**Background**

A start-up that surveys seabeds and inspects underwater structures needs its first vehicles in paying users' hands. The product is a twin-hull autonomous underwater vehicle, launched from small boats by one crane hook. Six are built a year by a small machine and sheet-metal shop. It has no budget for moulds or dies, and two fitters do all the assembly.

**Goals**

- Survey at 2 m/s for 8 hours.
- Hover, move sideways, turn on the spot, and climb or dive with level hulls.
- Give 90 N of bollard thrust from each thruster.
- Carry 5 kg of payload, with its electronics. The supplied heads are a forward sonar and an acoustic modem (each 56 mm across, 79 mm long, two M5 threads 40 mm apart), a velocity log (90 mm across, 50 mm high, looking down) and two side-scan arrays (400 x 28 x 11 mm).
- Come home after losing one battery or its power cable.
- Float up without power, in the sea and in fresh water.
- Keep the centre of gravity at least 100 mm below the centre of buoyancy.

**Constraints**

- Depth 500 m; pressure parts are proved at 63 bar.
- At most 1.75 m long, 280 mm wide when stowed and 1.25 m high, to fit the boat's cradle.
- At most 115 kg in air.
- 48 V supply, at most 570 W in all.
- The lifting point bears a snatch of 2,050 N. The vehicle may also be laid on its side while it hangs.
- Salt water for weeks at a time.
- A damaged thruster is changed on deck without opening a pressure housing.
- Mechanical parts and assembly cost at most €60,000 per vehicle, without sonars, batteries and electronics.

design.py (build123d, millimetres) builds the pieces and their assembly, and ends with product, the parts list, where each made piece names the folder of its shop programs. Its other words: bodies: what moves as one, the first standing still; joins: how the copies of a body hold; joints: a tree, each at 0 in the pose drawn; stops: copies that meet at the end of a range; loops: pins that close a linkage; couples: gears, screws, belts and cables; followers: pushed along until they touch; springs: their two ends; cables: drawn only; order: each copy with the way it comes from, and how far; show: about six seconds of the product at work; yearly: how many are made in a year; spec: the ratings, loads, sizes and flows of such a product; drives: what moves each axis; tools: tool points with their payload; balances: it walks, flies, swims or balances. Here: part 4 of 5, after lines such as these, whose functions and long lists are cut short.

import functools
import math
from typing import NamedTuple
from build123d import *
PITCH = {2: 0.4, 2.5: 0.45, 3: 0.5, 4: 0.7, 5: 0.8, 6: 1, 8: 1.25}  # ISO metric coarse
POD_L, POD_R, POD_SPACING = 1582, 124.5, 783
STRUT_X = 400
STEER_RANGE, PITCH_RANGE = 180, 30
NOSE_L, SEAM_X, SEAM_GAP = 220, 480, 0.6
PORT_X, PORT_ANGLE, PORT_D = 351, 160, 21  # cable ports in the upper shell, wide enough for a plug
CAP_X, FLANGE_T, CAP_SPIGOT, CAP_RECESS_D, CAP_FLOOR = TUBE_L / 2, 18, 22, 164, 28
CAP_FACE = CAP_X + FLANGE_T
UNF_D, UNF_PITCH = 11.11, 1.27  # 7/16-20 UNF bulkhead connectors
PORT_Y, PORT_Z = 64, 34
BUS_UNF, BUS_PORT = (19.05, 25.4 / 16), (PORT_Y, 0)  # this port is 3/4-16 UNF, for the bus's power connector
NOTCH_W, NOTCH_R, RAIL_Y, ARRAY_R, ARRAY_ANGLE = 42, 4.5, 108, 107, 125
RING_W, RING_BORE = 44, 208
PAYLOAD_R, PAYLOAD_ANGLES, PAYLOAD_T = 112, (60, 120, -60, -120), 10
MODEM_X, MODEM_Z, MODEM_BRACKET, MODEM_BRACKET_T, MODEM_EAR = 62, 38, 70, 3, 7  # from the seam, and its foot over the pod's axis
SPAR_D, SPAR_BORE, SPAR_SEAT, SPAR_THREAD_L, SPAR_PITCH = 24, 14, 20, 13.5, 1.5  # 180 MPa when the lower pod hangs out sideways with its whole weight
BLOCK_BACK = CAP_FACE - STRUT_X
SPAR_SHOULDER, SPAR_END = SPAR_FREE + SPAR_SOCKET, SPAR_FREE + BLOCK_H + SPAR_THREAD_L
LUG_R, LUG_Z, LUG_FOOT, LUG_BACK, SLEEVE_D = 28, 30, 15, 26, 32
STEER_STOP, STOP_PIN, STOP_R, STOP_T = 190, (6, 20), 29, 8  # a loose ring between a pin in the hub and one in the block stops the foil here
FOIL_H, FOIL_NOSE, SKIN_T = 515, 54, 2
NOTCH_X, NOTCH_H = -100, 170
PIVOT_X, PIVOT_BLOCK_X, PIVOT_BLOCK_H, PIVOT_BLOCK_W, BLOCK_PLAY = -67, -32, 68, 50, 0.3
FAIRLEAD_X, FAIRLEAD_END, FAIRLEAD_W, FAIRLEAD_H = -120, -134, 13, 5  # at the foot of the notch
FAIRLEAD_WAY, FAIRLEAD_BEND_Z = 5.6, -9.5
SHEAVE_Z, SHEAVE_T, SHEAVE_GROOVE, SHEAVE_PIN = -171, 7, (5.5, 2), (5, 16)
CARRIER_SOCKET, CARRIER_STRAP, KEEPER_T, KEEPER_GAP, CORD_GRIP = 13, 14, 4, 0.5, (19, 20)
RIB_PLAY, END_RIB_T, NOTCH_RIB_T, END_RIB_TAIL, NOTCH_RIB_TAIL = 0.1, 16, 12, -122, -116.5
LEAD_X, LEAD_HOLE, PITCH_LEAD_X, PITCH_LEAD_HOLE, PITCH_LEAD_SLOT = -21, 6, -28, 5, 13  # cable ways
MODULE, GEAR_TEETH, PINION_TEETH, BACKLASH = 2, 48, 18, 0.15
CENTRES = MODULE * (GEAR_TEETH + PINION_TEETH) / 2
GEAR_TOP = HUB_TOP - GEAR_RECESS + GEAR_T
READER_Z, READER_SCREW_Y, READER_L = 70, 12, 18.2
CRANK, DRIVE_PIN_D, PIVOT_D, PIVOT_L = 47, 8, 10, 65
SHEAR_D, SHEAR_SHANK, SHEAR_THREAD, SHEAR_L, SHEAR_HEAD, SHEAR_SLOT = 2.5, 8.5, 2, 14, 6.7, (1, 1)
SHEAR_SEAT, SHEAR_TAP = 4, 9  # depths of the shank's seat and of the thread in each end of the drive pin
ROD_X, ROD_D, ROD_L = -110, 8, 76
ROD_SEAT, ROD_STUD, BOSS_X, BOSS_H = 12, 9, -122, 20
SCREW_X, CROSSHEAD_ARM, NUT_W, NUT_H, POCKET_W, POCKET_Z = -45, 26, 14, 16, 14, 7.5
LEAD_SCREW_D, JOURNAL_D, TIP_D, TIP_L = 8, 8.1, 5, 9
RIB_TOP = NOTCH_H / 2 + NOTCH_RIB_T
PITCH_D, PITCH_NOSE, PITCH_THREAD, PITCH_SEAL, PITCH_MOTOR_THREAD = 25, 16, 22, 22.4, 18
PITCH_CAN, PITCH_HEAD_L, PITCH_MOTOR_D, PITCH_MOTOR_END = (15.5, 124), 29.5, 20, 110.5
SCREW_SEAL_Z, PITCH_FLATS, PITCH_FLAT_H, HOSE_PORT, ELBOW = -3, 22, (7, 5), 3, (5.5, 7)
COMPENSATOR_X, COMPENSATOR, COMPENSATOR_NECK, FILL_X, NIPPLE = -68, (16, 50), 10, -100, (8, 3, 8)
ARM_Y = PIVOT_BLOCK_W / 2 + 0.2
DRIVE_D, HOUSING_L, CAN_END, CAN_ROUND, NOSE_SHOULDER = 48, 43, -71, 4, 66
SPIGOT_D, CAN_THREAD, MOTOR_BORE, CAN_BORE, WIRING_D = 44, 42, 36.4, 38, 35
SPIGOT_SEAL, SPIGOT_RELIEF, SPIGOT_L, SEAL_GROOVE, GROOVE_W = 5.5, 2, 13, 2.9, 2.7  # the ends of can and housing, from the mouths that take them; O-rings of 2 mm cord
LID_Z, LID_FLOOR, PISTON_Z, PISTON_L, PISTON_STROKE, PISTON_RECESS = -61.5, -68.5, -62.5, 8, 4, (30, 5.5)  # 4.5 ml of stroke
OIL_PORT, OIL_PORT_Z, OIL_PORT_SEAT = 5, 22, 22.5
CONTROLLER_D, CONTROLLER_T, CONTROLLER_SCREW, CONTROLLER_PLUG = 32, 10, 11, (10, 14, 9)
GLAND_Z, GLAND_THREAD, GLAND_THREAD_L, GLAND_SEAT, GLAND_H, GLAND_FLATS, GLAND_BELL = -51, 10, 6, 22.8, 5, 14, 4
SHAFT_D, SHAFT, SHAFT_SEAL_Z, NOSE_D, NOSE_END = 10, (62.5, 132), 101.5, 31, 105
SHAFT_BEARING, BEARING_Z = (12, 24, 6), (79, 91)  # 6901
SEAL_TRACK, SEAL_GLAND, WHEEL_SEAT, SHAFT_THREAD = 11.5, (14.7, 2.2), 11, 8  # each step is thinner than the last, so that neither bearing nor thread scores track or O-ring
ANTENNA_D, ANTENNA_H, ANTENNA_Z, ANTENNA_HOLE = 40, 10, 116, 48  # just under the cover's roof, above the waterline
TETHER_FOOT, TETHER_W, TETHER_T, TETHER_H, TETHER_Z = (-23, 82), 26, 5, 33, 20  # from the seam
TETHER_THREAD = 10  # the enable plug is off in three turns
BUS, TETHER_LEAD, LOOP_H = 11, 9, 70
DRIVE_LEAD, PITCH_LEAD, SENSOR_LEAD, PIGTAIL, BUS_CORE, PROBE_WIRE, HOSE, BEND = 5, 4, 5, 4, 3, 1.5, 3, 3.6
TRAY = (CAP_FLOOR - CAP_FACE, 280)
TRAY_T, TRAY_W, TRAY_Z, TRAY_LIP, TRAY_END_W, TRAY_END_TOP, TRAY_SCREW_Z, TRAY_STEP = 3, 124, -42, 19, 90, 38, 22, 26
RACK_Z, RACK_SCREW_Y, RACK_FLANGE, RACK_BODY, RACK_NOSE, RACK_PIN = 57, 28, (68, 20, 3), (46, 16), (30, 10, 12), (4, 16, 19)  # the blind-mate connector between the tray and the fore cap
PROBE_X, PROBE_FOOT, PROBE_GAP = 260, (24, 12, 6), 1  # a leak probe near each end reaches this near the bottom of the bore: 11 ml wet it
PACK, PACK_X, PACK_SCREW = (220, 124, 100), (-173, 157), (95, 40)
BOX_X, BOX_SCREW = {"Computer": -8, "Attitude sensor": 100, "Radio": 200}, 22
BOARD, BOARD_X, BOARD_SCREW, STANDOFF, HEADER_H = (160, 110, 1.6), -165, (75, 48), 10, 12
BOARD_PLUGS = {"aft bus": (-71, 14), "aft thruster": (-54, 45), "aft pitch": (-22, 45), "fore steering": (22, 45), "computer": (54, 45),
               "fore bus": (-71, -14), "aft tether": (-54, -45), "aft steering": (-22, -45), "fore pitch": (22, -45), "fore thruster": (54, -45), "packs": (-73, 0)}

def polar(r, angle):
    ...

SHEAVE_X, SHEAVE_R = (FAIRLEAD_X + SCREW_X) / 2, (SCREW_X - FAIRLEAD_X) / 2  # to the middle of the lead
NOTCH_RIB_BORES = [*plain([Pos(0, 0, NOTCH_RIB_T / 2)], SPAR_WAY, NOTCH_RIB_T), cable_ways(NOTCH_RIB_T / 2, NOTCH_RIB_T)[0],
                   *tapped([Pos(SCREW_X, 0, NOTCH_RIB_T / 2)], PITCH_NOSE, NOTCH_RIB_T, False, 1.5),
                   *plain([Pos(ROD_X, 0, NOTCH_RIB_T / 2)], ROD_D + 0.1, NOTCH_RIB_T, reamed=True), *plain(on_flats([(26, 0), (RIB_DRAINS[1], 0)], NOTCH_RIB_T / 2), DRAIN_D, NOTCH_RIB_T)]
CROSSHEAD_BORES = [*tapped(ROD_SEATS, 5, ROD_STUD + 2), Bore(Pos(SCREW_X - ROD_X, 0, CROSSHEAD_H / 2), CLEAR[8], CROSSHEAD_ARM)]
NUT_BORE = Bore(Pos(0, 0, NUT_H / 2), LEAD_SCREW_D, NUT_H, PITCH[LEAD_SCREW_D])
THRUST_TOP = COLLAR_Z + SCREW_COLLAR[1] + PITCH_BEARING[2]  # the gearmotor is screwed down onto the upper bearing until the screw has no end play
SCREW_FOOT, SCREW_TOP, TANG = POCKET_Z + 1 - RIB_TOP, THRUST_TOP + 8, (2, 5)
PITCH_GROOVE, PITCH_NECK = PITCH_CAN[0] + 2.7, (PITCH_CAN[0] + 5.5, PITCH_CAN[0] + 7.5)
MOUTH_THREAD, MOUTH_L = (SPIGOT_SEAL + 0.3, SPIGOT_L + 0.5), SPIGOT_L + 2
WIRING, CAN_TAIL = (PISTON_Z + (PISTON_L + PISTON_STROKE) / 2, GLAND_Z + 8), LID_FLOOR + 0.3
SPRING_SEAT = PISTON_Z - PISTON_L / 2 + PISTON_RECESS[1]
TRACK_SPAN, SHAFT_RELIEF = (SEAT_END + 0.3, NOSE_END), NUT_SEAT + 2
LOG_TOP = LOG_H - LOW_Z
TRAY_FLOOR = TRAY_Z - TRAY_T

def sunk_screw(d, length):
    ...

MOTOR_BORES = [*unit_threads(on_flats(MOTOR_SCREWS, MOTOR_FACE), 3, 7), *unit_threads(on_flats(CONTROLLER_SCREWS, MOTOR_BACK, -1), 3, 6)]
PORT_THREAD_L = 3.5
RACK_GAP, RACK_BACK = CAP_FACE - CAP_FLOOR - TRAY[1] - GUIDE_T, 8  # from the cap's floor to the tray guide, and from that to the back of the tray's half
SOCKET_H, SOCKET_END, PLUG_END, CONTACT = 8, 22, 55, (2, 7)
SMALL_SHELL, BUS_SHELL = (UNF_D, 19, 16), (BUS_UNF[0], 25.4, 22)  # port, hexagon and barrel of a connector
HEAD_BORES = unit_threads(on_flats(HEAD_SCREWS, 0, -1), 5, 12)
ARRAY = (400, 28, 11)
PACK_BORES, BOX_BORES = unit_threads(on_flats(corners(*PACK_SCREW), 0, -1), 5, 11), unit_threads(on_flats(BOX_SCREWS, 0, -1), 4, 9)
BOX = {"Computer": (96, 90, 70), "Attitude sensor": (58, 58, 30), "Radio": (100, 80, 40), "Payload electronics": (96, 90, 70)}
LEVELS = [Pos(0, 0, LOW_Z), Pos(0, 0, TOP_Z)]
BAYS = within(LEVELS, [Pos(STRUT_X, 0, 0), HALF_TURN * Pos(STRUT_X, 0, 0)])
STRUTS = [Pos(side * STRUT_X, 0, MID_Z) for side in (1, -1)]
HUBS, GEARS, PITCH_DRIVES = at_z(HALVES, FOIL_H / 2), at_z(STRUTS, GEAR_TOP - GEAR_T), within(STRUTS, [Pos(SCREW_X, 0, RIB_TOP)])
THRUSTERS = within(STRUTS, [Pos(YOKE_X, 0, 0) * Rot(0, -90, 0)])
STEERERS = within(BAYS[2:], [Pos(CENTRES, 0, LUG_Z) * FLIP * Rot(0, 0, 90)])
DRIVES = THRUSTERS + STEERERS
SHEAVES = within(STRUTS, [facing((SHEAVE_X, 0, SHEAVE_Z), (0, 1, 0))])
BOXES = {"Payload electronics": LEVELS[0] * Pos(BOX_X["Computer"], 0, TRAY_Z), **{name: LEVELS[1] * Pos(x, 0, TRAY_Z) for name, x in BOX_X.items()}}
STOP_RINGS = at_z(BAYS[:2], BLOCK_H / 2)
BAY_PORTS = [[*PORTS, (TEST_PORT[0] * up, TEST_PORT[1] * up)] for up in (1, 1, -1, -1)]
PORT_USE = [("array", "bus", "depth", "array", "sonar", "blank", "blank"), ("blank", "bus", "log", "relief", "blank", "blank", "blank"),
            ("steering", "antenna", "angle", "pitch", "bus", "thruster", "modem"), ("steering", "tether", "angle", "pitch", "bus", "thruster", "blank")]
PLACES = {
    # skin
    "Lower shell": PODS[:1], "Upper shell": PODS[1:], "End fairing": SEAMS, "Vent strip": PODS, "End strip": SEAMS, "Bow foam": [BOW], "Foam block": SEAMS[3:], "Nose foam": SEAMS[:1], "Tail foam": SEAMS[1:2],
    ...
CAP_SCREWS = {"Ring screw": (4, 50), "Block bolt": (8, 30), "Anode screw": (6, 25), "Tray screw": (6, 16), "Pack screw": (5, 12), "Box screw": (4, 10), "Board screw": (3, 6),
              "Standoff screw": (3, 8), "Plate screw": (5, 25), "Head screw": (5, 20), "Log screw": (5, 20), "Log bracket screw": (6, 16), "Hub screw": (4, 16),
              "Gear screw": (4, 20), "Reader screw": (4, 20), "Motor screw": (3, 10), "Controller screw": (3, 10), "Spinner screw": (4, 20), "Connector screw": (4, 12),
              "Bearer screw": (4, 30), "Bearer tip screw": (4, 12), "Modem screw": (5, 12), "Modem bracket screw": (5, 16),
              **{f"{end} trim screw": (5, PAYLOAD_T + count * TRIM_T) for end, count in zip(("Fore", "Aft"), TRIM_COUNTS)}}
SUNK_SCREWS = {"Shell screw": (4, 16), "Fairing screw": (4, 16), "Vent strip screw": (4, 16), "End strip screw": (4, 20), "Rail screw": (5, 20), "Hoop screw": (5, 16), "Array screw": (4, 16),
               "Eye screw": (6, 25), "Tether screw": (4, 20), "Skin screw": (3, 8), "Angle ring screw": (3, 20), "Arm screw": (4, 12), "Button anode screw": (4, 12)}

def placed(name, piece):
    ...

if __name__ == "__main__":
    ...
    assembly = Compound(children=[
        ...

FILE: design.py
        *placed("Hoop screw", sunk_screw(*SUNK_SCREWS["Hoop screw"])),  # Hoop screw
        *placed("Array screw", sunk_screw(*SUNK_SCREWS["Array screw"])),  # Array screw
        *placed("Eye screw", sunk_screw(*SUNK_SCREWS["Eye screw"])),  # Eye screw
        *placed("Tether screw", sunk_screw(*SUNK_SCREWS["Tether screw"])),  # Tether screw
        *placed("Skin screw", sunk_screw(*SUNK_SCREWS["Skin screw"])),  # Skin screw
        *placed("Angle ring screw", sunk_screw(*SUNK_SCREWS["Angle ring screw"])),  # Angle ring screw
        *placed("Arm screw", sunk_screw(*SUNK_SCREWS["Arm screw"])),  # Arm screw
        *placed("Button anode screw", sunk_screw(*SUNK_SCREWS["Button anode screw"])),  # Button anode screw
    ])

# ================================================================ the product
def share(piece, k=0, n=1):
    """The names of the k-th of n equal shares of a piece's copies."""
    count = len(PLACES[piece]) // n
    return [f"{piece}-{i + 1}" for i in range(k * count, (k + 1) * count)]


def shares(pieces, k, n):
    return [name for piece in pieces for name in share(piece, k, n)]


def spot(place, at=(0, 0, 0)):
    return [round(v, 3) for v in (place * Pos(at)).position]


def way(place, along=(0, 0, 1)):
    return [round(v, 5) + 0 for v in (place * Pos(along)).position - place.position]


def thread(male, d, pitch, z0, z1):
    return {"male": male, "d": d, "pitch": pitch, "from": [0, 0, z0], "to": [0, 0, z1]}


def threads_of(bores):
    return [{"male": False, "d": b.d, "pitch": b.pitch or PITCH[b.d], "from": spot(b.place), "to": spot(b.place, (0, 0, -b.depth))} for b in bores]


ALU, SHEET_ALU, STEEL, POM, BRONZE = "aluminium 6061-T6", "aluminium 5052-H32", "stainless steel 316", "acetal (POM)", "phosphor bronze"
GREY, ORANGE, BRIGHT, BLACK, DARK, STAINLESS = "#c4c7cc paint", "#e0a030 paint", "aluminium", "black anodised", "dark grey anodised", "stainless steel"
MADE = {
    "Lower shell": ("ABS", GREY), "Upper shell": ("ABS", GREY), "End fairing": ("PA12", GREY), "Vent strip": ("ABS", GREY), "End strip": ("ABS", GREY), "Foam block": ("foam", ORANGE),
    "Pressure tube": (ALU, DARK), "End cap": (ALU, DARK), "Hoop": (ALU, BRIGHT), "Foam ring": ("foam", ORANGE),
    "Seam ring": (POM, "black plastic"), "Rail": (ALU, BRIGHT), "Spar block": (ALU, BRIGHT), "Steering block": (ALU, BRIGHT),
    "Spar": (STEEL, STAINLESS), "Spar sleeve": (POM, "white plastic"), "Tray": (SHEET_ALU, BRIGHT), "Tray guide": (POM, "white plastic"), "Power board": ("FR4", "green plastic"),
    "Payload plate": (POM, "white plastic"), "Trim weight": (STEEL, STAINLESS), "Log bracket": (STEEL, STAINLESS), "Eye base": (STEEL, STAINLESS), "Lifting eye": (STEEL, STAINLESS),
    "Antenna cover": ("PA12", GREY), "Tether bracket": (STEEL, STAINLESS), "Foil skin": (SHEET_ALU, BRIGHT), "Edge strip": (ALU, BRIGHT), "End rib": (ALU, BLACK), "Notch rib": (POM, "black plastic"),
    "Hub": (ALU, BLACK), "Steering gear": (POM, "white plastic"), "Pivot block": (POM, "black plastic"), "Crosshead": (ALU, BRIGHT), "Pitch nut": (POM, "white plastic"), "Guide rod": (ALU, BLACK),
    "Lead screw": (STEEL, STAINLESS), "Pitch head": (BRONZE, "bronze"), "Pitch can": (STEEL, STAINLESS), "Fork arm": (ALU, BRIGHT), "Yoke": (ALU, BRIGHT), "Drive housing": (ALU, BRIGHT), "Motor can": (ALU, BLACK),
    "Bearing nose": (ALU, BLACK), "Coupling": (STEEL, STAINLESS), "Drive shaft": (STEEL, STAINLESS), "Propeller": ("PA12", "black plastic"), "Spinner": (POM, "black plastic"), "Pinion": (BRONZE, "bronze"),
    "Drive pin": (STEEL, STAINLESS), "Can lid": (ALU, BLACK), "Piston": (POM, "white plastic"), "Stop ring": (POM, "white plastic"), "Fairlead": ("PA12", "black plastic"), "Tail foam": ("foam", ORANGE), "Nose foam": ("foam", ORANGE),
    "Bow foam": ("foam", ORANGE), "Modem bracket": (STEEL, STAINLESS), "Tray bearer": (ALU, BRIGHT), "Cable drum": (POM, "white plastic"), "Sheave": (POM, "white plastic"), "Sheave carrier": ("PA12", "black plastic"),
    "Shear screw": (POM, "white plastic"),
}
GRADES = {"Spar": "duplex stainless steel 2205, 1.4462, proof stress 450 MPa",
          **{name: "closed-cell subsea buoyancy foam, 300 kg/m3, rated 500 m, proved to 63 bar" for name, (material, _) in MADE.items() if material == "foam"}}
THREADS = {
    "Spar": [thread(True, SPAR_SEAT, SPAR_PITCH, side * (SPAR_END - SPAR_THREAD_L - 2), side * SPAR_END) for side in (1, -1)],
    "Drive housing": [thread(False, CAN_THREAD, 1, *MOUTH_THREAD), thread(True, CAN_THREAD, 1, HOUSING_L + SPIGOT_SEAL + SPIGOT_RELIEF, HOUSING_L + SPIGOT_L)],
    "Motor can": [thread(True, CAN_THREAD, 1, SPIGOT_SEAL + SPIGOT_RELIEF, SPIGOT_L), thread(True, CAN_THREAD, 1, CAN_TAIL, LID_Z - 2)],
    "Can lid": [thread(False, CAN_THREAD, 1, LID_FLOOR + 1.5, LID_Z)],
    "Bearing nose": [thread(False, CAN_THREAD, 1, *[HOUSING_L + z for z in MOUTH_THREAD])],
    "Drive shaft": [thread(True, SHAFT_THREAD, PITCH[SHAFT_THREAD], SHAFT_RELIEF, SHAFT[1])],
    "Guide rod": [thread(True, 5, PITCH[5], -ROD_STUD, -2)], "Crosshead": threads_of(CROSSHEAD_BORES[:2]),
    "Lead screw": [thread(True, LEAD_SCREW_D, PITCH[LEAD_SCREW_D], SCREW_FOOT, -NOTCH_RIB_T - 3)], "Pitch nut": threads_of([NUT_BORE]),
    "Pitch head": [thread(True, PITCH_NOSE, 1.5, -NOTCH_RIB_T, -3), thread(True, PITCH_THREAD, 1, PITCH_NECK[1], PITCH_HEAD_L), thread(False, PITCH_MOTOR_THREAD, 1, THRUST_TOP + 1.5, PITCH_HEAD_L)],
    "Pitch can": [thread(False, PITCH_THREAD, 1, PITCH_CAN[0] + 6, PITCH_HEAD_L + 0.5), thread(False, GLAND_THREAD, 1, PITCH_CAN[1] - 6, PITCH_CAN[1])],
    "Notch rib": threads_of([b for b in NOTCH_RIB_BORES if b.pitch]),
    "Shear screw": [thread(True, SHEAR_THREAD, PITCH[SHEAR_THREAD], -SHEAR_L, -SHEAR_SHANK - 1)],
    "Drive pin": [thread(False, SHEAR_THREAD, PITCH[SHEAR_THREAD], end * (ARM_Y - SHEAR_SEAT), end * (ARM_Y - SHEAR_TAP)) for end in (1, -1)],
}
PORT_THREAD, GLAND = thread(True, UNF_D, UNF_PITCH, 0, -14), [thread(True, GLAND_THREAD, 1, 0, -GLAND_THREAD_L)]
THRUSTER_MOTOR = "brushless gear motor 36 mm, 48 V 200 W, Hall sensors, 10:1, 1.5 N m at 900 rpm, runs in oil"
STEERING_MOTOR = "brushless gear motor 36 mm, 48 V 30 W, Hall sensors, 150:1, 7 N m at 18 rpm, runs in oil"  # 5.4 N m give the strut its 12
PITCH_MOTOR = "brushless servo gear motor 20 mm, 48 V 25 W, CAN driver and multi-turn absolute encoder, 23:1, 0.4 N m at 400 rpm, with 1.5 m of moulded lead, runs in oil"  # 0.3 N m give the fork its 6


def unit(name, material, finish, grams, threads=()):
    return {"bought": name, "material": material, "finish": finish, "grams": grams, **({"threads": list(threads)} if threads else {})}


def standard(name, finish=STAINLESS, **more):
    return {"bought": name, "finish": finish, **({"material": STEEL} if finish == STAINLESS else {}), **more}


def wet_pair(socket, plug, what, colour, size=SMALL_SHELL, grams=(45, 25)):
    port, barrel = ("7/16-20", PORT_THREAD) if size == SMALL_SHELL else ("3/4-16", thread(True, *BUS_UNF, 0, -14)), (size[2], 1.5, SOCKET_H + 1, SOCKET_END)
    return {socket: unit(f"keyed wet-mate bulkhead socket {port[0]}, {what}", STEEL, STAINLESS, grams[0], [port[1], thread(True, *barrel)]),
            plug: unit(f"keyed wet-mate cable plug with locking sleeve, field-wired, {what}", POM, f"{colour} plastic", grams[1], [thread(False, *barrel)])}


BOUGHT = {
    **{name: standard(f"ISO4762 M{d}x{length}") for name, (d, length) in CAP_SCREWS.items()}, **{name: standard(f"ISO10642 M{d}x{length}") for name, (d, length) in SUNK_SCREWS.items()},
    **{name: standard(f"ORING {size}", "black rubber", material="rubber NBR") for name, size in
       {"Cap seal": "176x3.5", "Can seal": "40x2", "Nose seal": "40x2", "Piston seal": "34x2", "Shaft seal": "11.8x1.8", "Screw seal": "5.5x1.5", "Pitch can seal": "20.5x1"}.items()},
    **{name: standard(size) for name, size in
       {"Block dowel": "ISO2338 6x16", "Gear dowel": "ISO2338 6x16", "Sheave pin": "ISO2338 5x16", "Cross pin": "ISO2338 4x20", "Button anode nut": "ISO4032 M4", "Spar nut": "ISO4035 M20x1.5", "Socket nut": "ISO4035 M12x1",
        "Shaft nut": "ISO7040 M8", "Shaft washer": "ISO7089 M8", "Set screw": "ISO4026 M4x4", "Lock screw": "ISO4026 M4x5", "Cover screw": "TAPPING 2.9x13"}.items()},
    **{f"Shaft bearing {race} ring": {"bought": "BEARING 6901"} for race in ("inner", "outer")},
    **{f"Screw bearing {race} washer": unit("thrust ball bearing F8-16M, 8 x 16 x 5, C0 5 kN", "bearing steel 100Cr6", "ground steel", grams) for race, grams in (("housing", 1.6), ("shaft", 2.6))},
    "Key": unit("parallel key DIN6885 A 3 x 3 x 12", STEEL, STAINLESS, 0.8), "Housing key": unit("parallel key DIN6885 A 4 x 4 x 16", STEEL, STAINLESS, 1.9),
    "Piston spring": unit("multi-turn wave spring 29 x 24, free 18, solid 4, 60 N at 7.5", STEEL, STAINLESS, 6),
    "Pivot pin": unit("grooved pin ISO 8742 10 x 65, centre grooves", STEEL, STAINLESS, 40),
    "Stop pin": unit("grooved pin ISO 8741 6 x 20, half-length reverse-taper grooves", STEEL, STAINLESS, 4.5),  # the hub's hangs free, and only its ridges hold it
    "Grommet": {**unit("split push-in rubber grommet for a 21 mm hole, 21 x 15, 4.5 mm panel", "rubber EPDM", "black rubber", 2), "flexible": True},
    "Loop grommet": {**unit("split push-in rubber grommet for a 27 mm hole, 27 x 15, 5 mm panel", "rubber EPDM", "black rubber", 5), "flexible": True},
    "Circlip": {**unit("bore circlip DIN 472 24 x 1.2, groove 25.2 x 1.3", "spring steel", "blackened spring steel", 1.5), "flexible": True},
    "Rivet": {**unit("countersunk solid rivet ISO 1051 3 x 12, as set", SHEET_ALU, DARK, 0.3), "set": True},
    "Standoff": unit("brass spacer M3 x 10, tapped through", "brass", "brass", 1.8, [thread(False, 3, PITCH[3], 0, STANDOFF)]),
    "Hub bush": unit("flanged plain bush 24 x 27 x 21.5, flange 32, plastic, bore E10 once pressed into H7", POM, "dark grey plastic", 4),
    "Arm bush": unit("flanged plain bush 10 x 12 x 7, flange 18, plastic, bore E10 once pressed into H7", POM, "black plastic", 0.6),
    **wet_pair("Bus socket", "Bus plug", "2 contacts of 25 A each and 8 of 5 A, 300 V", "#1c6fb8", BUS_SHELL, (110, 55)),
    **wet_pair("Thruster socket", "Thruster plug", "4 contacts of 10 A each, 300 V", "#b02820"), **wet_pair("Servo socket", "Servo plug", "5 contacts of 5 A each, 300 V", "#e0b020"),
    **wet_pair("Reader socket", "Reader plug", "6 contacts of 5 A each, 300 V", "#2c8040"), **wet_pair("Array socket", "Array plug", "3 contacts of 10 A each, 300 V", "#e8e8e8"),
    **wet_pair("Bulkhead socket", "Cable plug", "8 contacts of 5 A each, 300 V", "#808080"),
    "Coaxial socket": unit("subsea coaxial bulkhead socket 7/16-20, 50 ohm, to 3 GHz", STEEL, STAINLESS, 45, [PORT_THREAD, thread(True, 16, 1.5, SOCKET_H + 1, 22)]),
    "Coaxial plug": unit("subsea coaxial cable plug with locking sleeve, 50 ohm, to 3 GHz", POM, "black plastic", 25, [thread(False, 16, 1.5, SOCKET_H + 1, 22)]),
    "Cap connector": unit("blind-mate rack plug 68 x 20 with guide pins: 2 contacts of 40 A, 1 coaxial, 36 of 7.5 A", "PBT-GF30", "black plastic", 30),
    "Tray connector": unit("blind-mate rack socket 68 x 20 with floating insert, mates within 2 mm either way along its axis: 2 contacts of 40 A, 1 coaxial, 36 of 7.5 A", "PBT-GF30", "black plastic", 35),
    "Blanking plug": unit("vacuum test plug 7/16-20 with O-ring", STEEL, STAINLESS, 30, [PORT_THREAD]),
    "Relief valve": unit("pressure relief valve 7/16-20, opens outward at 0.7 bar", STEEL, STAINLESS, 45, [PORT_THREAD]),  # vents the packs' housing
    "Depth sensor": unit("pressure sensor 0 to 60 bar, 7/16-20, 12 V", STEEL, STAINLESS, 70, [PORT_THREAD]),
    "Gland": unit("subsea compression gland M10 x 1 for 5 mm cable, with O-ring and bell mouth", ALU, BLACK, 4, GLAND), "Pitch gland": unit("subsea compression gland M10 x 1 for 4 mm cable, with O-ring", STEEL, STAINLESS, 8, GLAND),
    "Cord grip": unit("nylon cord grip M16 x 1.5 for 3 to 7 mm cable", "PA6", "black plastic", 7, [thread(True, PITCH_NOSE, 1.5, 0, -8)]),
    "Hose nipple": unit("hose nipple M5 for 3 mm hose, with O-ring", STEEL, STAINLESS, 2, [thread(True, OIL_PORT, PITCH[OIL_PORT], 0, -PORT_THREAD_L)]),
    "Hose elbow": unit("swivel hose elbow M3 with two outlets for 3 mm hose", STEEL, STAINLESS, 1.5, [thread(True, HOSE_PORT, PITCH[HOSE_PORT], 0, -PORT_THREAD_L)]),
    **{name: unit("vacuum test plug M5 with O-ring", STEEL, STAINLESS, 2.4, [thread(True, OIL_PORT, PITCH[OIL_PORT], 0, -PORT_THREAD_L)]) for name in ("Test plug", "Fill plug")},
    "Compensator": unit("spring-loaded oil compensator 4 ml, 0.5 bar, with level pin in its M10 x 1 neck", POM, "white plastic", 18, [thread(True, COMPENSATOR_NECK, 1, 0, -END_RIB_T)]),
    "Anode": unit("zinc disc anode 28 x 12", "zinc", "zinc", 50), "Button anode": unit("zinc disc anode 25 x 5, countersunk", "zinc", "zinc", 16),
    "Thruster gearmotor": unit(THRUSTER_MOTOR, "steel", "steel", 450, threads_of(MOTOR_BORES)), "Thruster gearmotor output": unit(THRUSTER_MOTOR, "steel C45", "steel", 19),
    "Steering gearmotor": unit(STEERING_MOTOR, "steel", "steel", 430, threads_of(MOTOR_BORES)), "Steering gearmotor output": unit(STEERING_MOTOR, "steel C45", "steel", 19),
    "Pitch gearmotor": unit(PITCH_MOTOR, "steel", "steel", 130, [thread(True, PITCH_MOTOR_THREAD, 1, THRUST_TOP, PITCH_HEAD_L)]), "Pitch gearmotor output": unit(PITCH_MOTOR, "steel C45", "steel", 1.3),
    "Motor controller": unit("round brushless servo controller with keyed screw-terminal plug, CAN bus, 48 V 8 A, with current limit and stall cut-out, pressure-tolerant", ALU, "#1c5aa0 paint", 20),
    "Angle ring": unit("magnetic scale ring 88 x 68, two tracks, bonded ferrite on 316", STEEL, "black rubber", 90), "Angle reader": unit("potted absolute magnetic read head, 5 V 0.1 A", POM, "black plastic", 15),
    "Battery pack": unit("lithium-ion battery pack 13S8P, 48 V 1.3 kWh, in a hard case with threaded feet, with protection board, thermistor, 20 A fuse, CAN, and a precharging solid-state isolator and breaker with enable wire", "ABS", "#2050a0 plastic", 5800, threads_of(PACK_BORES)),
    "Computer": unit("PC/104 control computer with CAN, serial and an Ethernet switch, 12 V 10 W", ALU, BRIGHT, 700, threads_of(BOX_BORES)),
    "Attitude sensor": unit("attitude and heading sensor, 12 V 1 W", ALU, "#e07020 paint", 150, threads_of(BOX_BORES)),
    "Radio": unit("radio modem with satellite receiver, 12 V 5 W", ALU, BLACK, 400, threads_of(BOX_BORES)),
    "Payload electronics": unit("sonar and velocity log electronics with CAN and two Ethernet ports, 48 V 25 W", ALU, BRIGHT, 900, threads_of(BOX_BORES)),
    "Leak probe": unit("leak probe on a stem, with self-adhesive foot, 3.3 V", "ABS", "white plastic", 4),
    "Forward sonar": unit("obstacle avoidance sonar 56 x 79, 48 V 4 W", ALU, BLACK, 330, threads_of(HEAD_BORES)),
    "Acoustic modem": unit("acoustic modem 56 x 79, 12 V 8 W", ALU, BLACK, 240, threads_of(HEAD_BORES)),
    "Side-scan array": unit("potted side-scan sonar array 400 x 28, 450 kHz", "ABS", "black plastic", 380),
    "Velocity log": unit("Doppler velocity log head, phased array 90 mm, 600 kHz", ALU, "#3a2420 plastic", 900),
    "Antenna": unit("potted satellite and radio antenna 40 x 10", "ABS", "black plastic", 25),
    "Tether socket": unit("wet-mate tether socket M12 x 1, 8 contacts of 5 A each, 300 V", STEEL, "black rubber", 60, [thread(True, 12, 1, 0, TETHER_THREAD)]),
    "Enable plug": unit("shorting plug with locking sleeve M12 x 1, wakes the packs and closes the main switch", STEEL, STAINLESS, 90, [thread(False, 12, 1, 0, 4)]),
}

# ---------------------------------------------------------------- bodies, joints and drives
SIDES = ("fore", "aft")
DRIVE_FIXED = ("Drive housing", "Housing key", "Motor can", "Can lid", "Bearing nose", "Can seal", "Nose seal", "Shaft seal", "Gland", "Test plug", "Piston spring", "Motor screw", "Motor controller", "Controller screw",
               "Shaft bearing outer ring", "Circlip")
DRIVE_TURNING = ("Coupling", "Set screw", "Drive shaft", "Key", "Shaft bearing inner ring", "Cross pin", "Shaft washer", "Shaft nut")
bodies, joints, couples, loops, drives, followers, stops, springs = {"frame": share("Pressure tube")}, [], [], [], [], [], [], []
for k, (side, strut) in enumerate(zip(SIDES, STRUTS)):
    one = lambda piece: share(piece, k, 2)[0]
    bodies[f"{side} strut"] = shares(("Foil skin", "Edge strip", "Rivet", "End rib", "Notch rib", "Skin screw", "Hub", "Hub bush", "Hub screw", "Steering gear", "Gear screw", "Gear dowel", "Angle ring", "Angle ring screw",
                                      "Cable drum", "Pivot block", "Pivot pin", "Screw bearing housing washer", "Pitch head", "Lock screw", "Pitch can", "Pitch can seal", "Pitch gland", "Pitch gearmotor",
                                      "Hose elbow", "Hose nipple", "Fill plug", "Compensator", "Fairlead", "Cord grip"), k, 2)
    block_pin, hub_pin = share("Stop pin", k, 2)
    bodies[f"{side} strut"] += [hub_pin, *shares(("Button anode", "Button anode screw"), k, 4)]
    bodies[f"{side} stop ring"] = [one("Stop ring")]
    bodies[f"{side} pinion"] = shares(("Pinion", "Steering gearmotor output"), k, 2) + shares(DRIVE_TURNING, k + 2, 4)
    bodies[f"{side} thruster"] = shares(("Fork arm", "Arm bush", "Arm screw", "Shear screw", "Drive pin", "Yoke", "Button anode nut", "Thruster gearmotor"), k, 2) + shares(DRIVE_FIXED, k, 4) + shares(("Button anode", "Button anode screw"), k + 2, 4)
    bodies[f"{side} crosshead"] = shares(("Crosshead", "Pitch nut", "Guide rod", "Sheave carrier", "Sheave pin"), k, 2)
    bodies[f"{side} sheave"] = [one("Sheave")]
    bodies[f"{side} lead screw"] = shares(("Lead screw", "Screw seal", "Screw bearing shaft washer", "Pitch gearmotor output"), k, 2)
    bodies[f"{side} propeller"] = shares(("Propeller", "Spinner", "Spinner screw", "Thruster gearmotor output"), k, 2) + shares(DRIVE_TURNING, k, 4)
    joints += [{"name": f"{side} steering", "type": "hinge", "on": "frame", "moves": f"{side} strut", "at": spot(strut), "axis": [0, 0, 1], "range": [-STEER_RANGE, STEER_RANGE]},
               {"name": f"{side} stop ring", "type": "hinge", "on": "frame", "moves": f"{side} stop ring", "at": spot(STOP_RINGS[k]), "axis": [0, 0, 1], "range": [-STEER_STOP / 2, STEER_STOP / 2]},
               {"name": f"{side} pinion", "type": "hinge", "on": "frame", "moves": f"{side} pinion", "at": spot(STEERERS[k], (0, 0, BEARING_Z[1])), "axis": [0, 0, 1]},
               {"name": f"{side} pitch", "type": "hinge", "on": f"{side} strut", "moves": f"{side} thruster", "at": spot(strut, (PIVOT_X, 0, 0)), "axis": [0, 1, 0], "range": [-PITCH_RANGE, PITCH_RANGE]},
               {"name": f"{side} crosshead", "type": "slide", "on": f"{side} strut", "moves": f"{side} crosshead", "at": spot(strut, (ROD_X, 0, 0)), "axis": [0, 0, 1]},
               {"name": f"{side} sheave", "type": "hinge", "on": f"{side} crosshead", "moves": f"{side} sheave", "at": spot(SHEAVES[k]), "axis": [0, 1, 0]},
               {"name": f"{side} lead screw", "type": "hinge", "on": f"{side} strut", "moves": f"{side} lead screw", "at": spot(PITCH_DRIVES[k]), "axis": [0, 0, 1]},
               {"name": f"{side} propeller", "type": "hinge", "on": f"{side} thruster", "moves": f"{side} propeller", "at": spot(THRUSTERS[k], (0, 0, BEARING_Z[1])), "axis": [1, 0, 0]}]
    followers += [{"joint": f"{side} stop ring", "between": [one("Stop ring"), hub_pin], "pushed": True}]
    stops += [{"joint": f"{side} stop ring", "at": end * STEER_STOP / 2, "between": [one("Stop ring"), block_pin]} for end in (1, -1)]
    loops += [{"between": [f"{side} crosshead", f"{side} thruster"], "type": "slot", "at": spot(strut, (PIVOT_X - CRANK, 0, 0)), "axis": [0, 1, 0], "along": [1, 0, 0]}]
    couples += [{"follows": f"{side} pinion", "drive": f"{side} steering", "ratio": -GEAR_TEETH / PINION_TEETH, "between": [one("Pinion"), one("Steering gear")]},
                {"follows": f"{side} lead screw", "drive": f"{side} crosshead", "ratio": -360 / PITCH[LEAD_SCREW_D], "between": [one("Lead screw"), one("Pitch nut")]}]
    drives += [{"joint": f"{side} steering", "by": [one("Steering gearmotor"), one("Steering gearmotor output")], "rated": 12, "peak": 16, "speed": 40},
               {"joint": f"{side} pitch", "by": [one("Pitch gearmotor"), one("Pitch gearmotor output")], "rated": 6, "peak": 9, "speed": 10},
               {"joint": f"{side} propeller", "by": [one("Thruster gearmotor"), one("Thruster gearmotor output")], "rated": 1.5, "peak": 2, "speed": 5400}]
for k, (drive, name) in enumerate(zip(DRIVES, [f"{side} {use} piston" for use in ("thruster", "steering") for side in SIDES])):
    on = f"{SIDES[k]} thruster" if k < 2 else "frame"
    bodies[name] = shares(("Piston", "Piston seal"), k, 4)
    joints += [{"name": name, "type": "slide", "on": on, "moves": name, "at": spot(drive, (0, 0, PISTON_Z)), "axis": way(drive), "range": [-PISTON_STROKE / 2, PISTON_STROKE / 2], "holds_by": "load"}]
    stops += [{"joint": name, "at": end * PISTON_STROKE / 2, "between": shares(("Piston", piece), k, 4)} for end, piece in ((1, "Motor can"), (-1, "Can lid"))]
    springs += [{"copy": share("Piston spring")[k], "from": [on, spot(drive, (0, 0, LID_FLOOR))], "to": [name, spot(drive, (0, 0, SPRING_SEAT))]}]


def paired(first, second, how):
    """Each copy of the first piece is joined to its own share of the second."""
    count = min(len(PLACES[first]), len(PLACES[second]))
    return [[a, b, how] for k in range(count) for a in share(first, k, count) for b in share(second, k, count)]


joins = [*paired("Hub bush", "Hub", "press"), *paired("Arm bush", "Fork arm", "press"), *paired("Pivot pin", "Pivot block", "press"),
         *paired("Cross pin", "Drive shaft", "press"), *paired("Key", "Drive shaft", "press"), *paired("Housing key", "Motor can", "press"), *paired("Block dowel", "End cap", "press"),
         *[[pin, seat, "press"] for k in (0, 1) for pin, seat in zip(share("Stop pin", k, 2), (share("Spar block")[k], share("Hub", k, 2)[1]))],
         *[[pin, hub, "press"] for k, hub in enumerate(share("Hub")[::2]) for pin in share("Gear dowel", k, 2)],  # cross pins, keys and dowels are also shut in once all is together
         *paired("Shaft bearing inner ring", "Drive shaft", "press"), *paired("Sheave pin", "Sheave carrier", "press"),
         *[[carrier, rod, "press"] for carrier, rod in zip(share("Sheave carrier"), share("Guide rod")[1::2])],
         *paired("Shaft bearing outer ring", "Bearing nose", "glue"),  # retaining compound
         *paired("Foam ring", "Pressure tube", "glue"), *paired("Hoop", "Pressure tube", "glue"),  # polyurethane; the hoops set with the rails screwed on, and then hold them in line for the caps
         ["Bow foam-1", "End fairing-3", "glue"], ["Foam block-1", "End fairing-4", "glue"],
         ["Nose foam-1", "End fairing-1", "glue"], ["Tail foam-1", "End fairing-2", "glue"], *paired("Fairlead", "Foil skin", "glue"),
         *[[screw, shaft, "glue"] for screw, shaft in zip(share("Spinner screw"), share("Drive shaft"))], *paired("Set screw", "Coupling", "glue"), *paired("Guide rod", "Crosshead", "glue"),
         *paired("Pitch gearmotor", "Pitch head", "glue"), *paired("Motor can", "Drive housing", "glue"), *paired("Bearing nose", "Drive housing", "glue"),  # these six are threadlocker
         *paired("Antenna", "Antenna cover", "glue"), *paired("Leak probe", "Tray", "glue"), *paired("Lifting eye", "Eye base", "weld")]  # TIG fillets

# ---------------------------------------------------------------- cables
def bent(body, place, d, *points):
    """Points along straight runs from corner to corner, with an arc round each corner."""
    points = [Vector(point) for point in points]
    runs = [(b - a).normalized() for a, b in zip(points, points[1:])]
    path = [(points[0], runs[0])]
    for corner, before, after in zip(points[1:], runs, runs[1:]):
        angle, radius, inward = math.radians(before.get_angle(after)), BEND * d, (after - before * before.dot(after)).normalized()
        start, steps = corner - before * radius * math.tan(angle / 2), math.ceil(angle / 0.6)
        path += [(start + (before * math.sin(a) + inward * (1 - math.cos(a))) * radius, before * math.cos(a) + inward * math.sin(a)) for a in (angle * i / steps for i in range(steps + 1))]
    path += [(points[-1], runs[-1])]
    return [[body, spot(place, at), way(place, heading)] for k, (at, heading) in enumerate(path) if k == 0 or (at - path[k - 1][0]).length > 0.5]


def service_coil(k, hole, radius, bend, top):
    """From a hole in the steering gear, loose turns between the spar's sleeve and the drum, clockwise from above; they end outboard of the spar.
    At full lock either way they lie between radius 19 and 40, inside the drum's 42.5."""
    start, foot = 180 * (k == 0), GEAR_TOP - POD_SPACING / 2
    turns, path, entry = 2.5 if k == 0 else 2, [], math.degrees(1.15 * bend / hole)
    at = lambda angle, z: Vector(*polar(hole + (radius - hole) * (1 - math.cos(math.radians(min(angle, 180)))) / 2, start - angle), z)
    rising = lambda t: at(entry * (1 - math.cos(t * math.pi / 2)), foot + bend * math.sin(t * math.pi / 2))
    winding = lambda t: at(entry + (360 * turns - entry) * t, foot + bend + (top - foot - bend) * (1 - math.cos(t * math.pi)) / 2)
    count = round(8 * turns)
    for curve, t in [*((rising, i / 4) for i in range(4)), *((winding, i / count) for i in range(count + 1))]:
        path.append([f"{SIDES[k]} strut" if curve is rising or t == 0 else "frame", spot(BAYS[k + 2], curve(t)), way(BAYS[k + 2], (curve(t + 1e-5) - curve(t)).normalized())])
    return path


def backward(path):
    return [[body, at, [-v + 0 for v in heading]] for body, at, heading in path[::-1]]


def cable(d, *paths, finish="black rubber"):
    through = [point for path in paths for point in path]
    return {"d": d, "finish": finish, "through": [point for k, point in enumerate(through) if k == 0 or math.dist(point[1], through[k - 1][1]) > 0.5]}


def port_of(k, use, index=0):
    return [port for port, name in zip(BAY_PORTS[k], PORT_USE[k]) if name == use][index]


def plugged(k, use, d, turn, *points, index=0):
    """In bay k, from points to the plug of that use; the last corner lies turn outboard of the spar."""
    y, z = port_of(k, use, index)
    return bent("frame", BAYS[k], d, *points, (turn, y, z), (BLOCK_BACK + PLUG_END, y, z))


POWER, DATA = "#c05020 plastic", "grey plastic"
# The cores that leave a socket side by side: diameter, colour, and place in the port (toward the axis, up)
LEAD, PLUS, MINUS, PAIRS = (PIGTAIL, POWER, 0, 0), (BUS_CORE, "red plastic", 1.5, 1.7), (BUS_CORE, "black plastic", 1.5, -1.7), (PIGTAIL, DATA, -2, 0)
CHARGE, ENABLE = (PIGTAIL, POWER, 2, 0), (PROBE_WIRE, "#e0b020 plastic", 0, -5.75)


def pigtail(k, use, core, *points, index=0):
    """Inside the housing, from the socket of that use to points. From a fore cap it runs to the cap's connector, and on from the tray's."""
    d, finish, inward, up = core
    y, z = port_of(k, use, index)
    side, row, level = math.copysign(1, y), z / PORT_Z, LEVELS[k // 2]
    y, z, socket, floor = y - side * inward, z + up, CAP_FACE - 14, CAP_FACE - CAP_FLOOR - (4.5 if core == ENABLE else 8)
    if k % 2:
        return [cable(d, bent("frame", level, d, (-socket, -y, z), (-floor, -y, z), *points), finish=finish)]
    lane, high = side * (11.5 + 8.5 * row + 2 * up), RACK_Z + 5
    return [cable(d, bent("frame", level, d, (socket, y, z), (floor, y, z), (floor, lane, z), (floor, lane, RACK_Z - RACK_BODY[1] / 2)), finish=finish),
            cable(d, bent("frame", level, d, (TRAY[1] - RACK_BACK, lane, high), *[[given if given is not None else own for given, own in zip(point, (0, lane, high))] for point in points]), finish=finish)]


def to_header(name, height=None, pin=0):
    x, y = BOARD_PLUGS[name]
    return (BOARD_X + x, y + pin, height), (BOARD_X + x, y + pin, TRAY_Z + STANDOFF + BOARD[2] + HEADER_H)


def to_box(name, x, side, z):
    """Along the housing's wall and into the side of a box."""
    middle = BOXES[name].position.X
    return (middle + x, side * (PORT_Y + 6), z), (middle + x, side * BOX[name][1] / 2, z)


def to_lid(name, x):
    """On from the tray's connector, and down into the top of a box."""
    middle = BOXES[name].position.X
    return (middle + x, None, None), (middle + x, None, TRAY_Z + BOX[name][2])


def box_link(first, second, z):
    return cable(PIGTAIL, bent("frame", LEVELS[1], PIGTAIL, (BOX_X[first] + BOX[first][0] / 2, 0, z), (BOX_X[second] - BOX[second][0] / 2, 0, z)), finish=DATA)

# Rails
#   48 V, 20 A each from two packs: two cores of 2.5 mm2 to the 25 A contacts of the "bus" socket, bus cable up a spar, two such cores to a 30 A header, a 15 A fuse and an ideal diode each
#      on the power board, behind which they join; neither pack can feed the other or a pulled bus. Full power takes 11 A, which one bus bears alone; peaks need both
#   Each pack's own isolator precharges and closes only while its enable core is grounded: through its bus, the board's "packs" header and the tether socket, by the enable plug or the deck lead.
#      A bus is dead once that plug is out or the bus is pulled; on a leak alarm the packs open by CAN. Their breakers trip at 14 A held, before a bus fuse, and reset with the plug
#   48 V main, 16 A: through the board's transistor switch. A comparator closes it only while the tether socket's enable contact is grounded by under 10 ohms, as by the enable plug;
#      open, it carries 0.3 V, at which sea water passes no steady current. Pulling that plug stops all six drives and the computer, wet or dry
#   What a braking drive sends back can't pass the ideal diodes: a chopper on the board turns it into heat and keeps the main rail under 58 V, and a suppressor takes the spikes
#   48 V charge, 4 A: a deck lead in place of that plug, "tether" lead, a 5 A fuse on the board, and a diode into each bus
#   12 V, 2 A: the board's converter on the main rail, for the computer, which feeds the attitude sensor, and the radio or the modem in turn; 5 V, 0.2 A from the computer for the angle readers
#   48 V payload, 1 A: from a fused outlet behind the aft pack's isolator to the payload electronics, which feed the sonars, velocity log and depth sensor and have the packs on their CAN pair:
#      the aft pack through that same lead, the fore pack through a lead of its own
# Data: each bus has a CAN pair and two Ethernet pairs between the computer and the payload electronics; the tether has two Ethernet pairs to the computer, the modem a serial line
# Drives, each on the board's CAN pair and a fuse of its own; there are no brakes. Each driver holds its current to the peak below and cuts out on a stall, so a fouled propeller blows no fuse
#   thruster, 6 A peak, 7.5 A fuse: motor controller in its can, "thruster" lead through the hub and the foil
#   steering, 0.6 A peak, which keeps the gearbox within its rating, 2 A fuse: motor controller in its can, "steering" lead; angle reader to the computer, "angle" lead
#   pitch, 0.6 A peak, which a jammed fork's shear screws bear, 2 A fuse: driver and encoder in the gearmotor, whose own "pitch" lead runs through gland and hub
# Leak probes go to the computer and the payload electronics; the antenna goes to the radio by 50 ohm coaxial cable and contacts all the way
cables = []
LEAD_SLANT = 35  # where the lead leaves its fairlead
IN_CAN = ((-CONTROLLER_PLUG[0] / 2, 0, GLAND_Z), (-GLAND_SEAT - GLAND_H, 0, GLAND_Z))  # from the controller's plug straight out through the gland
for k, side in enumerate(SIDES):
    strut, foil, top = STRUTS[k], f"{side} strut", k + 2
    # the thruster's lead runs over its fairlead, under the crosshead's sheave and up to a cord grip in the lower rib
    reach = BEND * DRIVE_LEAD * math.tan(math.radians(LEAD_SLANT / 2))
    knee = Vector(FAIRLEAD_X, 0, FAIRLEAD_BEND_Z - NOTCH_H / 2 + reach)
    thruster = [*bent(f"{side} thruster", THRUSTERS[k], DRIVE_LEAD, *IN_CAN),
                *bent(foil, strut, DRIVE_LEAD, knee + Vector(0, 0, reach).rotate(Axis.Y, -LEAD_SLANT), knee, (FAIRLEAD_X, 0, -RIB_TOP - CORD_GRIP[1])),
                *[[f"{side} crosshead", spot(strut, (SHEAVE_X + x * SHEAVE_R, 0, SHEAVE_Z + z * SHEAVE_R)), way(strut, (-z, 0, x))] for angle in range(180, 361, 20) for x, z in [polar(1, angle)]],
                *bent(foil, strut, DRIVE_LEAD, (SCREW_X, 0, -RIB_TOP - CORD_GRIP[1]), (SCREW_X, 0, -68), (LEAD_X, 0, -52), (LEAD_X, 0, GEAR_TOP))]
    # each oil hose has a loose turn, so that the upper hub lifts out with the compensator on it
    elbow, outlet, ceiling = SCREW_X - PITCH_FLATS / 2 - ELBOW[1], RIB_TOP + PITCH_FLAT_H[0] / 2, FOIL_H / 2 - END_RIB_T
    cables += [
        cable(DRIVE_LEAD, thruster, service_coil(k, -LEAD_X, 24, 18, -44), plugged(top, "thruster", DRIVE_LEAD, 26, (24, 0, -44), (24, -10, -44), (26, -32, -34))),
        cable(PITCH_LEAD, bent(foil, strut, PITCH_LEAD, (SCREW_X, 0, RIB_TOP + PITCH_MOTOR_END), (SCREW_X, 0, 236), (PITCH_LEAD_X, 0, 245), (PITCH_LEAD_X, 0, GEAR_TOP)),
              service_coil(k, -PITCH_LEAD_X, 30, 15, -50), plugged(top, "pitch", PITCH_LEAD, 20, (30, 0, -50), (30, -12, -50), (33, -24, -22), (20, -44, 0))),
        cable(DRIVE_LEAD, plugged(top, "steering", DRIVE_LEAD, 16, (CENTRES, CONTROLLER_PLUG[0] / 2, LUG_Z - GLAND_Z), (CENTRES, 52, LUG_Z - GLAND_Z))),
        cable(PIGTAIL, plugged(top, "angle", PIGTAIL, 20, (BLOCK_BACK + 9, 18, -READER_Z), (BLOCK_BACK + 9, 58, -READER_Z), (20, 58, -READER_Z))),
        cable(HOSE, bent(foil, strut, HOSE, (elbow + 2, 0, outlet + ELBOW[0] / 2), (elbow + 2, 0, 146), (-91, 5, 146), (-91, 0, 120), (COMPENSATOR_X, -5, 120), (COMPENSATOR_X, -5, 158), (COMPENSATOR_X, 0, 175),
                         (COMPENSATOR_X, 0, ceiling - COMPENSATOR[1])), finish="clear plastic"),
        cable(HOSE, bent(foil, strut, HOSE, (elbow, 0, outlet), (FILL_X, 0, outlet), (FILL_X, 0, 140), (FILL_X, 3, 182), (-76, 3, 182), (-76, 0, 156), (FILL_X, -3, 156), (FILL_X, -3, 195), (FILL_X, 0, 215),
                         (FILL_X, 0, ceiling - NIPPLE[2])), finish="clear plastic"),
        *[cable(PROBE_WIRE, bent("frame", LEVELS[k], PROBE_WIRE, (end * (PROBE_X - PROBE_FOOT[0] / 2), end, TRAY_FLOOR - 5), (BOX_X["Computer"], end, TRAY_FLOOR - 5), (BOX_X["Computer"], end, TRAY_Z))) for end in (1, -1)]]
SPAR_TOP = SPAR_END - POD_SPACING / 2
PACK_LEAD_Z, CAN_LEAD_X, CAN_LEAD_Y = 48, 20, 36  # the packs' leads to the payload electronics; the fore pack's runs beside those that come down from the tray's connector
up_the_spar = lambda k: backward(plugged(k, "bus", BUS, 84, (0, 0, 0), (0, 0, -87), (84, 0, -87)))
cables += [
    cable(BUS, up_the_spar(0), plugged(2, "bus", BUS, 48, (0, 0, 0), (0, 0, SPAR_TOP + 41), (48, -PORT_Y, SPAR_TOP + 41)), finish="#1c6fb8 rubber"),
    cable(BUS, up_the_spar(1), plugged(3, "bus", BUS, 44, (0, 0, 0), (0, 0, POD_R + LOOP_H), (-66, -84, POD_R + LOOP_H), (-38, -23.5, 80), (44, -70, 82)), finish="#1c6fb8 rubber"),
    cable(TETHER_LEAD, plugged(3, "tether", TETHER_LEAD, 36, (SEAM_X + TETHER_FOOT[1] - 60 - STRUT_X, 0, POD_R + TETHER_Z), (60, 0, POD_R + TETHER_Z), (PORT_X - STRUT_X, 53, 146),
                               (PORT_X - STRUT_X, 26, 73), (36, 80, 66))),
    cable(PIGTAIL, plugged(2, "antenna", PIGTAIL, 36, (-8, 12, ANTENNA_Z), (-8, 12, 94), (-8, 50, 84), (36, 80, 50))),
    cable(SENSOR_LEAD, plugged(0, "sonar", SENSOR_LEAD, 70, (SEAM_X - STRUT_X + RING_W / 2 + PAYLOAD_T, 0, 0), (70, 0, 0))),
    cable(SENSOR_LEAD, plugged(2, "modem", SENSOR_LEAD, 40, (SEAM_X - STRUT_X + MODEM_X, 0, MODEM_Z), (SEAM_X - STRUT_X + MODEM_X, 0, 14), (88, -46, 14))),
    cable(SENSOR_LEAD, plugged(1, "log", SENSOR_LEAD, 30, (-25, 0, LOG_TOP), (-25, 0, -73), (-25, 48, -73), (30, 48, -73))),
    *[cable(SENSOR_LEAD, plugged(0, "array", SENSOR_LEAD, 16, (ARRAY[0] / 2 - STRUT_X, s * y, z), (16, s * y, z), (16, s * y, 0), index=i)) for i, s in enumerate((1, -1)) for z, y in [polar(ARRAY_R + ARRAY[2] / 2, ARRAY_ANGLE)]],
    cable(PIGTAIL, bent("frame", LEVELS[0], PIGTAIL, (PACK_X[0] + PACK[0] / 2, 0, PACK_LEAD_Z), (-30, 0, PACK_LEAD_Z), (-30, 0, TRAY_Z + BOX["Payload electronics"][2])), finish=POWER),
    cable(PIGTAIL, bent("frame", LEVELS[0], PIGTAIL, (PACK_X[1] - PACK[0] / 2, CAN_LEAD_Y, PACK_LEAD_Z), (CAN_LEAD_X, CAN_LEAD_Y, PACK_LEAD_Z),
                        (CAN_LEAD_X, CAN_LEAD_Y, TRAY_Z + BOX["Payload electronics"][2])), finish=DATA),
    cable(PIGTAIL, bent("frame", LEVELS[1], PIGTAIL, (BOX_X["Computer"] - BOX["Computer"][0] / 2, 30, 10), (-80, 30, 10), *to_header("computer", 10)), finish=DATA),
    box_link("Computer", "Attitude sensor", -27), box_link("Computer", "Radio", -7)]
PAYLOAD, PACK_ENDS = "Payload electronics", (PACK_X[1] - PACK[0] / 2, PACK_X[0] - PACK[0] / 2)
for core, z in ((PLUS, 16), (MINUS, -8), (ENABLE, -15)):
    cables += [*pigtail(0, "bus", core, (PACK_ENDS[0] - 19, None, None), (PACK_ENDS[0] - 19, None, 39), (PACK_ENDS[0], None, 39)),
               *pigtail(1, "bus", core, (PACK_ENDS[1] - 2, -PORT_Y - 12, z), (PACK_ENDS[1] + 28, -PORT_Y - 12, z), (PACK_ENDS[1] + 28, -PACK[1] / 2, z))]
for core, pin in ((PLUS, -3.6), (MINUS, 3.6)):
    cables += [*pigtail(2, "bus", core, (-150, None, None), *to_header("fore bus", None, pin)), *pigtail(3, "bus", core, *to_header("aft bus", 14 + core[3], pin))]
cables += [*pigtail(2, "bus", ENABLE, *to_header("packs", None, -1.25)), *pigtail(3, "bus", ENABLE, *to_header("packs", ENABLE[3], 1.25))]
MODEM_PORT, MODEM_LANE = port_of(2, "modem"), (20, RACK_Z - 4)  # its lead enters the cap's connector from the side, and leaves the tray's in a lower row
cables += [cable(PIGTAIL, bent("frame", LEVELS[1], PIGTAIL, *points), finish=DATA) for points in (
    ((CAP_FACE - 14, *MODEM_PORT), (CAP_FACE - CAP_FLOOR - 9.5, *MODEM_PORT), (CAP_FACE - CAP_FLOOR - 9.5, -RACK_BODY[0] / 2, MODEM_PORT[1])),
    ((TRAY[1] - RACK_BACK, *MODEM_LANE), (BOX_X["Computer"] + 38, *MODEM_LANE), (BOX_X["Computer"] + 38, MODEM_LANE[0], TRAY_Z + BOX["Computer"][2])))]
for leads in (*[pigtail(0, use, core, *to_lid(PAYLOAD, 15), index=index) for use, core, index in (("array", LEAD, 0), ("sonar", LEAD, 0), ("depth", LEAD, 0), ("array", LEAD, 1), ("bus", PAIRS, 0))],
              *[pigtail(1, use, core, (-240, s * (PORT_Y + 6), z), *to_box(PAYLOAD, -30, s, z)) for use, core, s, z in (("log", LEAD, -1, -25), ("bus", PAIRS, -1, 0))],
              *[pigtail(2, use, LEAD, (-70, None, None), *to_header(f"fore {use}")) for use in ("steering", "pitch", "thruster")],
              pigtail(2, "antenna", LEAD, *to_lid("Radio", 20)), pigtail(2, "angle", LEAD, *to_lid("Computer", 20)), pigtail(2, "bus", PAIRS, *to_lid("Computer", 20)),
              *[pigtail(3, use, core, *([(-262, PORT_Y + 8, z)] if use == "thruster" else []), *to_header(f"aft {use}", z)) for use, core, z in (("steering", LEAD, 34), ("tether", CHARGE, 4), ("pitch", LEAD, 34), ("thruster", LEAD, 2))],
              pigtail(3, "angle", LEAD, *to_box("Computer", -30, -1, -30)), pigtail(3, "tether", PAIRS, *to_box("Computer", -30, -1, 0)), pigtail(3, "bus", PAIRS, *to_box("Computer", -30, 1, 0))):
    cables += leads

# ---------------------------------------------------------------- order of assembly
# With a fairing off, its bay's plugs, test plugs, anodes and payload are in reach, and the packs are charged in place.
# A thruster comes off by its four arm screws; its lead is undone at the controller's plug, under the can's lid, and stays in the foil.
# With the pods in cradles and their skins and seam rings off, a strut comes away whole, with both blocks, its bus and its steering drive, by its plugs and eight block bolts:
# no spar nut is undone and no plug is taken off its cable. The aft caps are then jacked out along the rails with their trays, whose connectors part from the fore caps'.
# The rails stay on their tube and key the caps, and dowels place the blocks, so the struts go back in line without a jig.
UP, DOWN, FORE, AFT, PORT, STARBOARD = (0, 0, 1), (0, 0, -1), (1, 0, 0), (-1, 0, 0), (0, 1, 0), (0, -1, 0)


def place_of(name):
    piece, _, number = name.rpartition("-")
    return PLACES[piece][int(number) - 1]


def put(names, along=UP, travel=60):
    """Steps that bring copies from a way that is given in their own coordinates, one step for each way."""
    ways = {}
    for name in names:
        ways.setdefault(tuple(way(place_of(name), along)), []).append(name)
    return [{"put": some, "from": list(out), "travel": travel} for out, some in ways.items()]


def first(name):
    return [{"put": [name]}]


def group(name, *steps):
    return [{"group": name, "steps": [step for some in steps for step in some]}]


def bring(name, place, along, travel):
    return [{"put": [f"@{name}"], "from": way(place, along), "travel": travel}]


def bearing(halves, number, along, travel):
    both = [f"{half}-{number}" for half in halves]
    return [{"put": both, "from": way(place_of(both[0]), along), "travel": travel}]


SHAFT_RINGS, SCREW_WASHERS = ("Shaft bearing inner ring", "Shaft bearing outer ring"), ("Screw bearing housing washer", "Screw bearing shaft washer")


def drive_unit(k):
    """Builds the drive, its can, its piston, and a thruster's lid with its anode."""
    of, pair = (lambda piece: share(piece, k, 4)), (lambda piece: share(piece, k % 2, 2))
    motor = "Thruster gearmotor" if k < 2 else "Steering gearmotor"
    anode = [put(share("Button anode", k + 2, 4), UP, 10), put(share("Button anode screw", k + 2, 4), UP, 15), put(pair("Button anode nut"), UP, 15)] if k < 2 else []
    return [*group(f"spindle {k + 1}", first(*of("Drive shaft")), bearing(SHAFT_RINGS, 2 * k + 1, DOWN, 30), bearing(SHAFT_RINGS, 2 * k + 2, UP, 50), put(of("Key"), UP, 10)),
            *group(f"nose {k + 1}", first(*of("Bearing nose")), put(of("Shaft seal"), UP, 10), bring(f"spindle {k + 1}", DRIVES[k], DOWN, 95), put(of("Circlip"), DOWN, 40)),
            *group(f"motor {k + 1}", [{"put": pair(motor) + pair(motor + " output")}], put(of("Coupling"), UP, 20), put(of("Set screw"), UP, 10), put(of("Motor controller"), DOWN, 15), put(of("Controller screw"), UP, 20)),
            *group(f"drive {k + 1}", first(*of("Drive housing")), put(of("Test plug"), UP, 10), put(of("Nose seal"), UP, 20), bring(f"motor {k + 1}", DRIVES[k], DOWN, 85),
                   put(of("Motor screw"), UP, 40), bring(f"nose {k + 1}", DRIVES[k], UP, 40)),
            *group(f"can {k + 1}", first(*of("Motor can")), put(of("Housing key"), UP, 10), put(of("Gland"), UP, 10)),
            *group(f"piston {k + 1}", first(*of("Piston")), put(of("Piston seal"), UP, 10)),
            *(group(f"lid {k + 1}", first(*of("Can lid")), *anode) if anode else [])]


def mount_drive(k):
    """The can goes into its yoke or lug; its O-ring follows, so that it doesn't pass the keyway. Propeller or pinion go on, and the lead is wired, once the drive is tight."""
    of, pair, drive = (lambda piece: share(piece, k, 4)), (lambda piece: share(piece, k % 2, 2)), DRIVES[k]
    return [bring(f"can {k + 1}", drive, DOWN, 65), put(of("Can seal"), UP, 30), bring(f"drive {k + 1}", drive, UP, 90),
            put(of("Cross pin"), UP, 25), put(pair("Propeller" if k < 2 else "Pinion"), UP, 70), put(of("Shaft washer"), UP, 20), put(of("Shaft nut"), UP, 20),
            *([put(pair("Spinner"), UP, 20), put(pair("Spinner screw"), UP, 55)] if k < 2 else []),
            bring(f"piston {k + 1}", drive, DOWN, 15), put(of("Piston spring"), DOWN, 12), bring(f"lid {k + 1}", drive, DOWN, 12) if k < 2 else put(of("Can lid"), DOWN, 12)]


def strut_steps(k):
    of, side, strut = (lambda piece: share(piece, k, 2)), SIDES[k], STRUTS[k]
    half = lambda piece, h: share(piece, 2 * k + h, 4)
    steps = [*drive_unit(k),
             *group(f"{side} thruster", first(*of("Yoke")), *mount_drive(k)),
             *group(f"{side} screw", first(*of("Lead screw")), bearing(SCREW_WASHERS, 2 * k + 1, DOWN, 115), bearing(SCREW_WASHERS, 2 * k + 2, DOWN, 20), put(of("Screw seal"), DOWN, 100)),
             *group(f"{side} pitch actuator", first(*of("Pitch head")), put(of("Pitch can seal"), UP, 20), bring(f"{side} screw", strut, UP, 135),
                    [{"put": of("Pitch gearmotor") + of("Pitch gearmotor output"), "from": list(UP), "travel": 20}], put(of("Pitch can"), UP, 100), put(of("Pitch gland"), UP, 10),
                    put(half("Notch rib", 0), DOWN, 105), put(of("Lock screw"), UP, 10), put(of("Hose elbow"), UP, 10)),
             *group(f"{side} lower rib", first(*half("Notch rib", 1)), put(of("Cord grip"), UP, 15)),
             *group(f"{side} take-up", first(*of("Sheave carrier")), [{"put": of("Sheave"), "from": list(FORE), "travel": 50}], put(of("Sheave pin"), UP, 20)),
             *group(f"{side} pivot", first(*of("Pivot block")), put(of("Pivot pin"), UP, 65)),
             *group(f"{side} crosshead", first(*of("Crosshead")), put(of("Pitch nut"), PORT, 20))]
    for h, end in enumerate(("upper", "lower")):
        gear = [put(of("Gear dowel"), UP, 15), put(of("Steering gear"), UP, 15), put(of("Gear screw"), UP, 25), put(of("Angle ring"), UP, 15), put(of("Cable drum"), UP, 10),
                put(of("Angle ring screw"), UP, 45), put(of("Compensator"), UP, 20), put(of("Hose nipple"), UP, 10), put(of("Fill plug"), UP, 10)]
        stop = [put(of("Stop pin")[1:], UP, 15), put(share("Button anode", k, 4), UP, 10), put(share("Button anode screw", k, 4), UP, 15)]
        steps += group(f"{side} {end} hub", first(*half("End rib", h)), put(half("Hub", h), UP, 20), put(half("Hub screw", h), UP, 70), put(half("Hub bush", h), UP, 25), *(stop if h else gear))
        steps += group(f"{side} arm {h + 1}", first(*half("Fork arm", h)), put(half("Arm bush", h), UP, 10))
    return steps + group(f"{side} strut", first(*of("Foil skin")), put(of("Edge strip"), UP, 180), put(of("Rivet"), UP, 15), put(of("Fairlead"), UP, 15),
                         bring(f"{side} pivot", strut, AFT, 135), bring(f"{side} crosshead", strut, AFT, 120),
                         bring(f"{side} pitch actuator", strut, UP, 260), bring(f"{side} lower rib", strut, DOWN, 180), put(of("Guide rod"), UP, 225), bring(f"{side} take-up", strut, DOWN, 140),
                         bring(f"{side} upper hub", strut, UP, 75), bring(f"{side} lower hub", strut, DOWN, 30), put(of("Skin screw"), UP, 12),
                         bring(f"{side} arm 1", strut, STARBOARD, 15), put(of("Drive pin"), UP, 65), bring(f"{side} thruster", strut, PORT, 70), bring(f"{side} arm 2", strut, PORT, 15), put(of("Arm screw"), UP, 20),
                         put(of("Shear screw"), UP, 15))


def in_bay(piece, k):
    return [name for name in share(piece) if (place_of(name).position - BAYS[k].position).length < 2 * POD_R]
